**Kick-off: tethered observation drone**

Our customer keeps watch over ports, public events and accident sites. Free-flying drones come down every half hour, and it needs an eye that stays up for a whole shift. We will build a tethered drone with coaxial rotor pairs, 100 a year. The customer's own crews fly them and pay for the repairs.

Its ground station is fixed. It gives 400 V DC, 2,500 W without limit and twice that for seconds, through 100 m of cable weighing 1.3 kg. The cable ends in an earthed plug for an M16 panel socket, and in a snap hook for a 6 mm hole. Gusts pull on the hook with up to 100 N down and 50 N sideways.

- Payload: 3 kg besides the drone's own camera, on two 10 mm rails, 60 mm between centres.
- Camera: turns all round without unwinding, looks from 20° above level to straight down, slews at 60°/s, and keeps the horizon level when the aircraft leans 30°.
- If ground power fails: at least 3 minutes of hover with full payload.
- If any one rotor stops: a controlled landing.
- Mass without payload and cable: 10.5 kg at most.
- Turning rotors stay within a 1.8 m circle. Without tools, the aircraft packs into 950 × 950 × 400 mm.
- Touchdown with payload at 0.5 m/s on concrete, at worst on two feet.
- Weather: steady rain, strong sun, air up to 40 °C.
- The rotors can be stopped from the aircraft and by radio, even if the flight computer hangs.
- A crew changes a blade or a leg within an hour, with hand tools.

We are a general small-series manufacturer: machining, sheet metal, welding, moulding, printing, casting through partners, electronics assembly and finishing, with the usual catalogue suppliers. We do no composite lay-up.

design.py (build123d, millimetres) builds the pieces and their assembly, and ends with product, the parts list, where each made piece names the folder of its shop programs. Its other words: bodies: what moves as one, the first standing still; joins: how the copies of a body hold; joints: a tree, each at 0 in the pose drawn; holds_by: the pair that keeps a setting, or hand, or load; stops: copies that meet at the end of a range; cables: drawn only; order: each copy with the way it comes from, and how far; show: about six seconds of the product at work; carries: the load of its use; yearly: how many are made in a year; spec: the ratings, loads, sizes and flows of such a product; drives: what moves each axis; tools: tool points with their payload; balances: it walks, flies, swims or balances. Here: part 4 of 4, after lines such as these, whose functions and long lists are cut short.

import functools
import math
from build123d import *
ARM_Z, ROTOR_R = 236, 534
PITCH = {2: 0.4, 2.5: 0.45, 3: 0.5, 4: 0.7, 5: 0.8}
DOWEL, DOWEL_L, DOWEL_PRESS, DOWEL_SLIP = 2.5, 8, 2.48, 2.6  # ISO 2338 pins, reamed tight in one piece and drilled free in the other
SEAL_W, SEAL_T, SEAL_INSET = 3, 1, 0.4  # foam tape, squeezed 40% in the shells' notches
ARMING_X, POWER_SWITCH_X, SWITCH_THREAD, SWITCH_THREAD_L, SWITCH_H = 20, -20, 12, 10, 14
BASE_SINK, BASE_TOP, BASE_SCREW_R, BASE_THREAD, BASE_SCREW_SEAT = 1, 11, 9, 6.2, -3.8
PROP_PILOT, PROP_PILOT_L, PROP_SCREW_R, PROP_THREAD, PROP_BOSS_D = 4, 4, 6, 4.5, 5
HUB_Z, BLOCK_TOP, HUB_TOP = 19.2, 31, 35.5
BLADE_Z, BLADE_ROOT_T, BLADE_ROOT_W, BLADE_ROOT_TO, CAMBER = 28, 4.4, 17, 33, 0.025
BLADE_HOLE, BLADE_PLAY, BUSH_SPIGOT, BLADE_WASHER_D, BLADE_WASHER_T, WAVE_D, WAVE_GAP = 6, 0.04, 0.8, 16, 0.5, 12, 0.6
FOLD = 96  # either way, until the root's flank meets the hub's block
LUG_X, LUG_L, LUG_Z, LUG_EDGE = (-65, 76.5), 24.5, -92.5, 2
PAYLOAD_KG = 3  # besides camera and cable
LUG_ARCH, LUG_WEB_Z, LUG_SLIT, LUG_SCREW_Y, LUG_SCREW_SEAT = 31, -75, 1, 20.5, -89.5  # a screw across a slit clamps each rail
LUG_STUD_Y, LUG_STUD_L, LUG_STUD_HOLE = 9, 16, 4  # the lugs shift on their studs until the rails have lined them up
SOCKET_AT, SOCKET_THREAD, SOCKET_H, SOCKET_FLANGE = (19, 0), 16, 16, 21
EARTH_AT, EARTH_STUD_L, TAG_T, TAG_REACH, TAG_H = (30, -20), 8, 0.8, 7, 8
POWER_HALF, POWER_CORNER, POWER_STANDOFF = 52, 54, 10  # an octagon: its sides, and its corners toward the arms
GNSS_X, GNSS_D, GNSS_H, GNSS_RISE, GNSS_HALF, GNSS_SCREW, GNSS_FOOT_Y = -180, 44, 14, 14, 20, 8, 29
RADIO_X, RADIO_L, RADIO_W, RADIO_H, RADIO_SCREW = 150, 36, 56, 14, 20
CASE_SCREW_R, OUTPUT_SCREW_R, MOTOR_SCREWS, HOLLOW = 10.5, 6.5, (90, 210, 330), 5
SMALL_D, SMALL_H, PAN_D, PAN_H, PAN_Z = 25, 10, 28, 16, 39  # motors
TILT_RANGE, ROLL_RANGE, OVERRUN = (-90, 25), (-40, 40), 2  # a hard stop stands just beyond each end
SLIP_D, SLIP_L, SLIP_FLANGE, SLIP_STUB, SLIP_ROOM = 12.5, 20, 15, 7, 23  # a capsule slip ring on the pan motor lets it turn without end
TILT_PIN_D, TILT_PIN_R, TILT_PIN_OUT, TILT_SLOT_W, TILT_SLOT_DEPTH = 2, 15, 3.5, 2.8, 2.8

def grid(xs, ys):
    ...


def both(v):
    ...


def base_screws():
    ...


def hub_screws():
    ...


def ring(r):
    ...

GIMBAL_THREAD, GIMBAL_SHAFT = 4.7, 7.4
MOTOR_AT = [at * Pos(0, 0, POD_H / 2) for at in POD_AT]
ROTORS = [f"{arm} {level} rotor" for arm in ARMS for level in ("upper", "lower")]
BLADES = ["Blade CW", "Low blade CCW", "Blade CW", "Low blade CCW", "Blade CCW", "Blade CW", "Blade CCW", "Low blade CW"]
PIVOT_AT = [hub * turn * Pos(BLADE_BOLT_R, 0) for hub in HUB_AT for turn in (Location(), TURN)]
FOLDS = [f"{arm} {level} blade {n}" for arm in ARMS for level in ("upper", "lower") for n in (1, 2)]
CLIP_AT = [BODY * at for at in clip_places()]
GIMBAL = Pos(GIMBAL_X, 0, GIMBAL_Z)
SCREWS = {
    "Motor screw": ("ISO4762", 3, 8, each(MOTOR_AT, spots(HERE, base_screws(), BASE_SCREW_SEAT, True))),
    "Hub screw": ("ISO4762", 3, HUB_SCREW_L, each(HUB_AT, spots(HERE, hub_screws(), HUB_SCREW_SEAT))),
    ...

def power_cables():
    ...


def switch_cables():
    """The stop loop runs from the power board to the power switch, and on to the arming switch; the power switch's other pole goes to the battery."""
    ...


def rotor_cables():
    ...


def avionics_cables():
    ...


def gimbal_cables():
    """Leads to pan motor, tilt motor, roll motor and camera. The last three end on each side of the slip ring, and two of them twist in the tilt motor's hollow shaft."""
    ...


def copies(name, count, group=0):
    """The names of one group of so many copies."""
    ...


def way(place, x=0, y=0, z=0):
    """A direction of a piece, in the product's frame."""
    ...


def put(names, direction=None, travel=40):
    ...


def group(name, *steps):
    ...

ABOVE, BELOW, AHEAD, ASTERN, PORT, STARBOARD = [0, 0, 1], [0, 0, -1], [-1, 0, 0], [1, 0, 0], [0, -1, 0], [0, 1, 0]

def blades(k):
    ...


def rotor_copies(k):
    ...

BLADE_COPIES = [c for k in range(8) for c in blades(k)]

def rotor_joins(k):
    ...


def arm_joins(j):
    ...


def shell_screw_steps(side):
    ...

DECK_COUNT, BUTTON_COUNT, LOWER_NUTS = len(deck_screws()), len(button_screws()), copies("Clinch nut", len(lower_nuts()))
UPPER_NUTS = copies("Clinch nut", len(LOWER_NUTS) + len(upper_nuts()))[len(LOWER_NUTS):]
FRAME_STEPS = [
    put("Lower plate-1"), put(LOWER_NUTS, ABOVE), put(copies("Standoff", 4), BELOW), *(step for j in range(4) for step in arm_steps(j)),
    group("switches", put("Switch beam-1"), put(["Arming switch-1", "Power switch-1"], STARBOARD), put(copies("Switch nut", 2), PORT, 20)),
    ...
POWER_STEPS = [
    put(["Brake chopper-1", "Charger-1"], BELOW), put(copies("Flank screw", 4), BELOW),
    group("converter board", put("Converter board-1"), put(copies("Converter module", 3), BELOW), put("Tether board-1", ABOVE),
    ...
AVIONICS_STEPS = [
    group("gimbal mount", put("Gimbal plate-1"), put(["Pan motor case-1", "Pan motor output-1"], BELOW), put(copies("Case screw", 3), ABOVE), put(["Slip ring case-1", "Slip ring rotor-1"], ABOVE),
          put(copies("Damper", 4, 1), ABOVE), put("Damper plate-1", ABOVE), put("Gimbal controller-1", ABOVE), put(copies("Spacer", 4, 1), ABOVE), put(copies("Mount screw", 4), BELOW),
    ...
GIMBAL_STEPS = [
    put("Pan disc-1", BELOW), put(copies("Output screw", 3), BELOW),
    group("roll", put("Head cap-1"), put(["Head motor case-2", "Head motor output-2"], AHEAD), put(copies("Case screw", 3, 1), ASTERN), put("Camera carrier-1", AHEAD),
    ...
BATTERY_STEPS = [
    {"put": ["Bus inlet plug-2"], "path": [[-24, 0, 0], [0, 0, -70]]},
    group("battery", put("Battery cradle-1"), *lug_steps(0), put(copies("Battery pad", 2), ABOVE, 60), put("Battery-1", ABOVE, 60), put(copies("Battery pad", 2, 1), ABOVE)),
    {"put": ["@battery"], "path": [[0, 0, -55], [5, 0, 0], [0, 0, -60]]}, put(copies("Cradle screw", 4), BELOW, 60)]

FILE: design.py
SHELL_STEPS = [
    {"put": copies("Flank seal", 2), "in_place": "wound"},
    group("belly", put("Belly-1"), put(["Inlet screen-1", "Outlet screen-1"], ABOVE, 90), put("Air duct-1", ABOVE, 90), put(["Nose gasket-1", "Tail gasket-1"], ABOVE)),
    put("@belly", BELOW, 155), *shell_screw_steps(-1),
    group("dome", put("Dome-1"), put("Hatch-1", BELOW, 80)), put("@dome", ABOVE, 80), *shell_screw_steps(1)]
BLADE_STEPS = [put(names, way(MOTOR_AT[k], z=1), 25) for k in range(8)
               for names in (copies("Blade bush", 2, k), copies("Blade washer", 4, k)[::2], blades(k), copies("Blade washer", 4, k)[1::2], copies("Wave washer", 2, k),
                             f"Hub cover-{k + 1}", copies("Blade bolt", 2, k))]

ALU, BLACK, MATT, GLOSS, GREY, BRIGHT = "aluminium 6061-T6", "#161616 anodised", "#1c1c1c plastic", "#050505 plastic", "#6e6e6e anodised", "polished aluminium"
MADE = {
    (ALU, BLACK): ["Lower plate", "Upper plate", "Deck lid", "Eye doubler", "Root outer half", "Root inner half", "Side beam", "Switch beam", "Pod top", "Pod bottom", "Belly lug", "Controller tray", "Damper plate", "Gimbal plate"],
    ("aluminium 6063-T6", "#242424 anodised"): ["Arm", "Rail", "Heat sink"],
    ("aluminium 7075-T6", "#242424 anodised"): ["Leg"],
    (ALU, "aluminium"): ["Spacer", "Root sleeve", "Pod sleeve", "Leg plug", "Board spacer", "Tilt pin", "Camera carrier"],
    (ALU, BRIGHT): ["Hub", "Hub cover"],
    (ALU, GREY): ["Yoke arm"],
    ("aluminium 5052-H32", "aluminium"): ["Battery cradle", "Converter cradle", "Antenna bracket"],
    ("aluminium 5052-H32", BLACK): ["Inlet screen", "Outlet screen"],
    ("aluminium A356", "#161616 paint"): ["Leg bracket"],
    ("stainless steel 303", "stainless steel"): ["Blade bush", "Tether eye"],
    ("ASA", GLOSS): ["Dome", "Belly"],
    ("PA12", MATT): ["Hatch", "Shell clip", "Shoe A", "Shoe B", "Arm bush", "Air duct", "Fan shroud", "Well cup", "Neck plate"],
    ("PA12", "#5c5c5c plastic"): ["Pan disc", "Head", "Head cap"],
    ("rubber EPDM", "black rubber"): ["Sole"],
    ("foam", "black foam"): ["Nose gasket", "Tail gasket", "Battery pad", "Controller cushion"],
    ("FR4", "green plastic"): ["Tether board", "Converter board", "Power board"],
}


def unit(name, finish, material, grams, threads=None):
    return {"bought": name, "finish": finish, "material": material, "grams": grams, **({"threads": threads} if threads else {})}


def threads(m, points, z0, z1):
    return [{"male": False, "d": m, "pitch": PITCH[m], "from": [x, y, z0], "to": [x, y, z1]} for x, y in points]


def gimbal_motor(piece, name, high, grams):
    return {f"{piece} case": unit(name, "#8a8a8a paint", "aluminium", grams, threads(2, ring(CASE_SCREW_R), 0, -GIMBAL_THREAD)),
            f"{piece} output": unit(name, "#8a8a8a paint", "aluminium", grams, threads(2, ring(OUTPUT_SCREW_R), -high, GIMBAL_THREAD - high))}


MOTOR = "brushless outrunner motor 5806, IP45, with sealed 2RS ball bearings, 24 slots and 28 poles, 180 rpm/V, 50 V 25 A"
# Machine screws are bought with their lock applied: thread lock to DIN 267-27, or a nylon patch to DIN 267-28 where they meet ASA or ABS, or lie by the cells.
LOCKS = {"Antenna screw": "nylon patch"}
BOUGHT = {
    **{name: {"bought": f"TAPPING {d}x{length}" if standard == "TAPPING" else f"{standard} M{d}x{length} with {LOCKS.get(name, 'thread lock')}", "finish": "stainless steel"}
       for name, (standard, d, length, _) in SCREWS.items()},
    **dict.fromkeys(["Shell screw", "Flush deck screw"], unit("countersunk screw ISO 14581 M3x8 with nylon patch", "blackened steel", "stainless steel 304", 0.45,
                                                              [{"male": True, "d": 3, "pitch": PITCH[3], "from": [0, 0, -1.7], "to": [0, 0, -8]}])),
    "Insert": {"bought": "INSERT M3x6"}, "Clinch nut": {"bought": "CLINCH M3"}, "Standoff": {"bought": f"STANDOFF M3x{POWER_STANDOFF}"},
    **dict.fromkeys(["Arm dowel", "Deck dowel", "Pod dowel"], {"bought": f"ISO2338 {DOWEL}x{DOWEL_L}", "finish": "stainless steel"}),
    "Tilt stop pin": {"bought": f"ISO2338 {TILT_PIN_D}x{DOWEL_L}", "finish": "stainless steel"},
    "Lug stud": {"bought": f"STUD M3x{LUG_STUD_L}"}, "Lug nut": {"bought": "ISO10511 M3"},
    "Wave washer": unit(f"wave spring washer {WAVE_D} x {BLADE_HOLE + 0.3} x 0.3, two waves, spring strip 1.4310 C1700, free height 0.95, 60 N at {WAVE_GAP}",
                        "stainless steel", "stainless steel 301", 0.15),
    "Blade washer": unit(f"PTFE thrust washer {BLADE_HOLE} x {BLADE_WASHER_D} x {BLADE_WASHER_T}", "black plastic", "PTFE", 0.2),
    **{name: unit(f"folding propeller blade 20.2 x 6.6 inch, {'anticlockwise' if 'CCW' in name else 'clockwise'}{', for a hanging motor' * name.startswith('Low')}, carbon-epoxy",
                  MATT, "carbon fibre epoxy", 19) for name in sorted(set(BLADES))},
    "Earth stud": {"bought": f"STUD M3x{EARTH_STUD_L}"}, "Earth nut": {"bought": "ISO10511 M3"}, "Earth tag": unit("serrated ring terminal M3, angled", "tin", "brass", 0.6),
    "Idler outer ring": {"bought": "BEARING 6800"}, "Idler inner ring": {"bought": "BEARING 6800"},
    "Motor base": unit(MOTOR, BRIGHT, "aluminium", 20, threads(3, base_screws(), -BASE_SINK, BASE_THREAD - BASE_SINK)), "Stator": unit(MOTOR, "copper", "steel", 90),
    "Bell": unit(MOTOR, BRIGHT, "aluminium", 14, threads(3, hub_screws(), HUB_Z, HUB_Z - PROP_THREAD)), "Magnet ring": unit(MOTOR, "chrome", "steel", 26),
    "Motor controller": unit("sensorless brushless motor controller 60 V 40 A, potted to IP67, with opto-isolated input, adjustable current limits and MR30 socket", "#1f3a8a plastic", "FR4", 26),
    "Controller pad": unit("adhesive thermal pad 44 x 22 x 1", "grey rubber", "silicone", 3),
    "Module pad": unit("soft adhesive thermal pad 70 x 23 x 1.5, 3 W/mK, 70 kPa at 20% squeeze, 4 kV", "grey rubber", "silicone", 7),
    **{piece: unit("non-sag polyurethane sealant", "black rubber", "polyurethane", grams) for piece, grams in (("Grommet potting", 0.4), ("Arm potting", 2))},
    "Grommet": unit("grommet for a 13.5 mm hole in a 2 mm wall", "black rubber", "rubber CR", 0.4), "Damper": unit("silicone ball damper for 6 mm holes", "#3c6ed2 rubber", "silicone", 1),
    **{f"Slip ring {part}": unit(f"capsule slip ring {SLIP_D} x {SLIP_L}, 18 ways of 1.5 A, gold contacts", "black plastic", "PBT-GF30", grams) for part, grams in (("case", 5), ("rotor", 3))},
    "Flank seal": unit(f"self-adhesive closed-cell foam tape {SEAL_W} x {SEAL_T}", "black foam", "foam", 0.3),
    "Battery": unit("lithium-polymer pack 12S 44.4 V 3.3 Ah 45C, with 150 A fuse, balancing protection board, thermistor, paired 10 AWG leads, and charge, CAN and on/off leads", "#284a9c plastic", "PVC", 1050),
    "Charger": unit("constant-current constant-voltage charger module for 12 lithium cells, 40 to 60 V in, 48.6 V 1.6 A out", "dark grey paint", "aluminium", 50),
    "Brake chopper": unit("braking chopper with its 1.5 ohm resistor, on at 54 V, 1000 J a stop", "dark grey paint", "aluminium", 75),
    "Converter module": unit("isolated bus converter module BCM6123, through-hole, 400 V to 50 V, 35 A", "black plastic", "PBT-GF30 V0", 41),
    **{piece: unit(f"connector AMASS {name}", "#e8c11c plastic", "PA6 V0", grams) for piece, name, grams in (
        ("Tether inlet", "MR30PW-M, 500 V 15 A", 2), ("Tether lead plug", "MR30-FB, 500 V 15 A", 2), ("Phase plug", "MR30-FB, 15 A, 30 A peak", 2),
        ("Bus inlet", "XT90PW-M, 90 A, 120 A peak", 9), ("Bus inlet plug", "XT90H-F, 90 A, 120 A peak", 8), ("Drive outlet", "XT30PW-F, 30 A", 1.5), ("Drive plug", "XT30U-M, 30 A", 1),
        ("Flank outlet", "XT30PW-F, 30 A, 40 A peak", 1.5), ("Flank plug", "XT30U-M, 30 A, 40 A peak", 1))},
    "Fan": unit("fan 40 x 40 x 10, 12 V 2 W", "black plastic", "PBT-GF30", 15),
    "Tether socket": unit("touch-proof locking panel socket M16 x 1 with two flats and a metal shell, two poles and earth, 600 V 16 A", "nickel", "brass", 22,
                          [{"male": True, "d": SOCKET_THREAD, "pitch": 1, "from": [0, 0, 0], "to": [0, 0, 8]}]),
    "Socket washer": unit("toothed lock washer for an M16 panel thread", "stainless steel", "stainless steel 304", 0.8),
    "Socket nut": unit("panel nut M16 x 1", "nickel", "brass", 3, [{"male": False, "d": SOCKET_THREAD, "pitch": 1, "from": [0, 0, 0], "to": [0, 0, 3]}]),
    **{piece: unit(f"sealed {name} M12 x 0.75, 60 V 1 A", finish, "PBT-GF30", grams, [{"male": True, "d": SWITCH_THREAD, "pitch": 0.75, "from": [0, 0, 0], "to": [0, 0, SWITCH_THREAD_L]}])
       for piece, name, finish, grams in (("Arming switch", "latching mushroom stop button with a 470 ohm end-of-line resistor,", "red plastic", 8),
                                          ("Power switch", "two-pole latching push switch", "black plastic", 6))},
    "Switch nut": unit("panel nut M12 x 0.75", "nickel", "brass", 2, [{"male": False, "d": SWITCH_THREAD, "pitch": 0.75, "from": [0, 0, 0], "to": [0, 0, 3]}]),
    "Flight controller": unit("flight controller 5 V 3 W, with three inertial units and barometer", "#e0701e plastic", "ABS", 60),
    "Satellite antenna": unit("RTK satellite receiver with antenna and compass, 5 V 1 W", "black plastic", "ABS", 40, threads(3, grid([0], both(GNSS_SCREW)), 0, 6)),
    "Radio antenna": unit("self-adhesive patch antenna 2.4 GHz, 25 x 25 x 4, with coaxial lead and MMCX plug", "white plastic", "ceramic", 9),
    "Radio": unit("data and video radio 2.4 GHz, 12 V 6 W, with two MMCX antenna sockets and a switched output", "dark grey paint", "aluminium", 55, threads(3, grid([0], both(RADIO_SCREW)), 0, 6)),
    "Gimbal controller": unit("three-axis gimbal controller 12 V 1.5 A", "green plastic", "FR4", 6),
    **gimbal_motor("Pan motor", "hollow-shaft gimbal motor 28 x 16 with bearings and encoder, 12 V 0.8 A", PAN_H, 18),
    **gimbal_motor("Head motor", "hollow-shaft gimbal motor 25 x 10 with bearings and encoder, 12 V 0.5 A", SMALL_H, 10),
    "Camera": unit("camera module 19 mm with lens and inertial sensor, 5 V 1.5 W", "black plastic", "aluminium", 16),
    "Window": unit("glass window 24 x 1.5", "clear", "glass", 2),
}

CENTRE_OF_HEAD = list(GIMBAL.position)
product = {
    "name": "Tethered coaxial eight-rotor drone",
    "yearly": 100,
    "balances": True,
    "pieces": {**{name: {"folder": name.lower().replace(" ", "_"), "material": material, "finish": finish} for (material, finish), names in MADE.items() for name in names}, **BOUGHT},
    "bodies": {
        "airframe": ["Lower plate-1"],
        **{name: rotor_copies(k) for k, name in enumerate(ROTORS)},
        **{name: [blade] for name, blade in zip(FOLDS, BLADE_COPIES)},
        "yoke": ["Pan motor output-1", "Slip ring rotor-1", "Pan disc-1", "Head motor case-1", "Tilt pin-1", "Idler inner ring-1", *copies("Yoke arm", 2), *copies("Output screw", 3),
                 *copies("Tilt screw", 6), *copies("Yoke screw", 4)],
        "head": ["Head-1", "Tilt stop pin-1", "Head cap-1", "Window-1", "Head motor output-1", "Head motor case-2", "Idler outer ring-1", *copies("Output screw", 3, 1),
                 *copies("Case screw", 3, 1), *copies("Cap screw", 4)],
        "camera": ["Head motor output-2", "Camera carrier-1", "Camera-1", *copies("Output screw", 3, 2)],
    },
    "joins": [
        *(join for k in range(8) for join in rotor_joins(k)), *(join for j in range(4) for join in arm_joins(j)),
        *([c, f"Shell clip-{k + 1}", "press"] for k in range(len(CLIP_AT)) for c in copies("Insert", 2, k)),
        *([c, "Lower plate-1", "press"] for c in LOWER_NUTS + copies("Standoff", 4)), *([c, "Upper plate-1", "press"] for c in UPPER_NUTS),
        *([c, "Battery cradle-1", "press"] for c in copies("Lug stud", 2)), *([c, "Converter cradle-1", "press"] for c in ["Earth stud-1", *copies("Lug stud", 2, 1)]),
        ["Tilt stop pin-1", "Head-1", "glue"], *([c, "Converter cradle-1", "glue"] for c in copies("Radio antenna", 2)),
        ["Flank seal-1", "Side beam-1", "glue"], ["Flank seal-2", "Switch beam-1", "glue"],
        *([c, plate, "snap"] for c in copies("Damper", 4) for plate in ("Deck lid-1", "Controller tray-1")),
        *([c, plate, "snap"] for c in copies("Damper", 4, 1) for plate in ("Damper plate-1", "Gimbal plate-1")),
        *([c, "Tether board-1", "solder"] for c in [*copies("Converter module", 3), "Tether inlet-1"]),
        *([c, "Converter board-1", "solder"] for c in copies("Converter module", 3) + copies("Flank outlet", 2)),
        *([c, "Power board-1", "solder"] for c in copies("Bus inlet", 2) + copies("Drive outlet", 8)),
        *([f"{plug}-{n + 1}", f"{socket}-{n + 1}", "press"] for plug, socket, count in (("Tether lead plug", "Tether inlet", 1), ("Flank plug", "Flank outlet", 2),
                                                                                       ("Bus inlet plug", "Bus inlet", 2), ("Drive plug", "Drive outlet", 8)) for n in range(count)),
        *([c, "Heat sink-1", "glue"] for c in copies("Module pad", 3)),
        ["Hatch-1", "Dome-1", "glue"], ["Inlet screen-1", "Belly-1", "glue"], ["Outlet screen-1", "Belly-1", "glue"],
        ["Air duct-1", "Belly-1", "glue"], ["Nose gasket-1", "Belly-1", "glue"], ["Tail gasket-1", "Belly-1", "glue"],
        *([c, "Battery cradle-1", "glue"] for c in copies("Battery pad", 2)), *([c, "Battery-1", "glue"] for c in copies("Battery pad", 2, 1)),
        ["Flight controller-1", "Controller tray-1", "glue"], ["Gimbal controller-1", "Damper plate-1", "glue"],
        ["Slip ring case-1", "Gimbal plate-1", "glue"], ["Slip ring rotor-1", "Pan motor output-1", "glue"],
        ["Window-1", "Head-1", "glue"], ["Camera-1", "Camera carrier-1", "glue"], ["Idler outer ring-1", "Head-1", "glue"], ["Idler inner ring-1", "Tilt pin-1", "glue"],
    ],
    # Pan turns without end. The ranges of tilt and roll are their controller's; the hard stops just beyond them keep the leads from winding up.
    "joints": [
        *({"name": name, "type": "hinge", "on": "airframe", "moves": name, "at": list(at.position), "axis": ABOVE} for name, at in zip(ROTORS, MOTOR_AT)),
        *({"name": name, "type": "hinge", "on": ROTORS[k // 2], "moves": name, "at": list((PIVOT_AT[k] * Pos(0, 0, BLADE_Z)).position), "axis": ABOVE, "range": [-FOLD, FOLD],
           "holds_by": [f"Blade washer-{2 * k + 2}", BLADE_COPIES[k]]} for k, name in enumerate(FOLDS)),
        {"name": "pan", "type": "hinge", "on": "airframe", "moves": "yoke", "at": CENTRE_OF_HEAD, "axis": ABOVE},
        {"name": "tilt", "type": "hinge", "on": "yoke", "moves": "head", "at": CENTRE_OF_HEAD, "axis": STARBOARD, "range": list(TILT_RANGE)},
        {"name": "roll", "type": "hinge", "on": "head", "moves": "camera", "at": CENTRE_OF_HEAD, "axis": AHEAD, "range": list(ROLL_RANGE)},
    ],
    "stops": [
        *({"joint": name, "at": end, "between": [BLADE_COPIES[k], f"Hub-{k // 2 + 1}"]} for k, name in enumerate(FOLDS) for end in both(FOLD)),
        *({"joint": joint, "at": end + side * OVERRUN, "between": pair}
          for joint, ends, pair in (("tilt", TILT_RANGE, ["Tilt stop pin-1", "Yoke arm-2"]), ("roll", ROLL_RANGE, ["Camera carrier-1", "Head-1"])) for end, side in zip(ends, (-1, 1))),
    ],
    # A rotor gives 0.053 N m an ampere: 0.5 N m at 9.5 A, 1.1 at 21 A. With payload and cable the craft weighs 13.5 kg: 0.48 N m at 4000 turns a minute, 1.9 kW in all.
    # The mixer yaws by speeding up the four rotors of one hand and slowing their partners, so that each pod's thrust stays as it is.
    "drives": [
        *({"joint": name, "by": [f"Stator-{k + 1}", f"Magnet ring-{k + 1}"], "rated": 0.5, "peak": 1.1, "speed": 33000} for k, name in enumerate(ROTORS)),
        {"joint": "pan", "by": ["Pan motor case-1", "Pan motor output-1"], "rated": 0.03, "peak": 0.08, "speed": 90},
        {"joint": "tilt", "by": ["Head motor case-1", "Head motor output-1"], "rated": 0.02, "peak": 0.05, "speed": 90},
        {"joint": "roll", "by": ["Head motor case-2", "Head motor output-2"], "rated": 0.02, "peak": 0.05, "speed": 90},
    ],
    "tools": [{"on": "Belly lug-2", "at": [LUG_X[1], 0, ARM_Z + LUG_WEB_Z], "payload_kg": PAYLOAD_KG}],
    "carries": [{"on": ["Tether eye-1"], "newtons": 100}, {"on": ["Tether eye-1"], "newtons": 50, "way": STARBOARD}, {"on": copies("Belly lug", 2), "newtons": 10 * PAYLOAD_KG}],
    # 400 V 6.5 A, 13 A peak, which the ground station holds at the socket: tether socket > 18 AWG pair > tether board, with a fuse for each of three isolated modules.
    # The tether's earth core goes from the socket to a stud of its own on the converter's cradle. The boards have a conformal coat.
    # 50 V 50 A, 105 A peak (3 x 35): modules > converter board > ideal diode, so that a cut tether is dead > 10 AWG pair > XT90 > power board.
    # If the tether fails, the battery takes over with 44.4 V, up to 148 A: 10 AWG pair > XT90 > a second ideal diode. The power switch's lead turns it on.
    # Its two leads lie side by side, so that their fields cancel at the compass, and have 100 of slack for plugging in.
    # The charger is fed ahead of the converter's diode, and holds the battery at 48.6 V, under the bus; it fills it in two hours.
    # The battery's CAN lead and a divider on the power board tell the flight controller its state; it arms only with a full battery on the bus.
    # Braking current returns to the bus, where the brake chopper's 16 AWG pair takes 36 A at 54 V, under the controllers' and regulators' 60 V.
    # Each rotor: a 16 AWG pair and a signal lead from the power board through the arm > motor controller > MR30 > three phase wires > stator.
    # Each controller is set to 21 A in the phases, 9.5 A when braking, and 13 A from the bus: 104 A for all eight.
    # The power board's drive switch lies in the return of all eight. A gate driver with a 12 V supply of its own holds it, behind a window comparator on the stop loop.
    # The loop runs through the power switch to a resistor on the arming switch, and carries 6 mA at 2.9 V; only a leak under 400 ohm could trip it.
    # The arming switch pressed, the power switch off or the radio's kill output each shorts it, which opens the drive switch without the flight controller.
    # A broken or unplugged loop does so too, except in flight: then the switch stays as it is, and the flight controller, which reads loop and switch, lands.
    # 12 V 2.3 A, from a regulator on the power board: two fans, the radio and the gimbal controller, each by its own lead. Two coaxial leads join radio and antennas.
    # 5 V 1 A, from a second regulator: the flight controller, which feeds the satellite antenna by its lead and sends the eight throttle signals.
    # The gimbal controller drives pan, tilt and roll, reads their encoders and feeds the camera, by four leads; three pass the slip ring and the hollow shafts.
    "cables": power_cables() + switch_cables() + rotor_cables() + avionics_cables() + gimbal_cables(),
    "order": FRAME_STEPS + POWER_STEPS + AVIONICS_STEPS + GIMBAL_STEPS + BATTERY_STEPS + SHELL_STEPS + BLADE_STEPS,
    "show": [{"move": {**{name: (1 if "CCW" in blade else -1) * 900 * (k + 1) for name, blade in zip(ROTORS, BLADES)}, **look}, "seconds": 1.5, "steady": True}
             for k, look in enumerate([{"pan": 90, "tilt": -30}, {"pan": 180, "tilt": -85, "roll": 30}, {"pan": 270, "tilt": -20, "roll": -30}, {"pan": 360, "tilt": 0, "roll": 0}])],
    "spec": {"grams": 8700, "volts": 400, "watts": 2500},
}
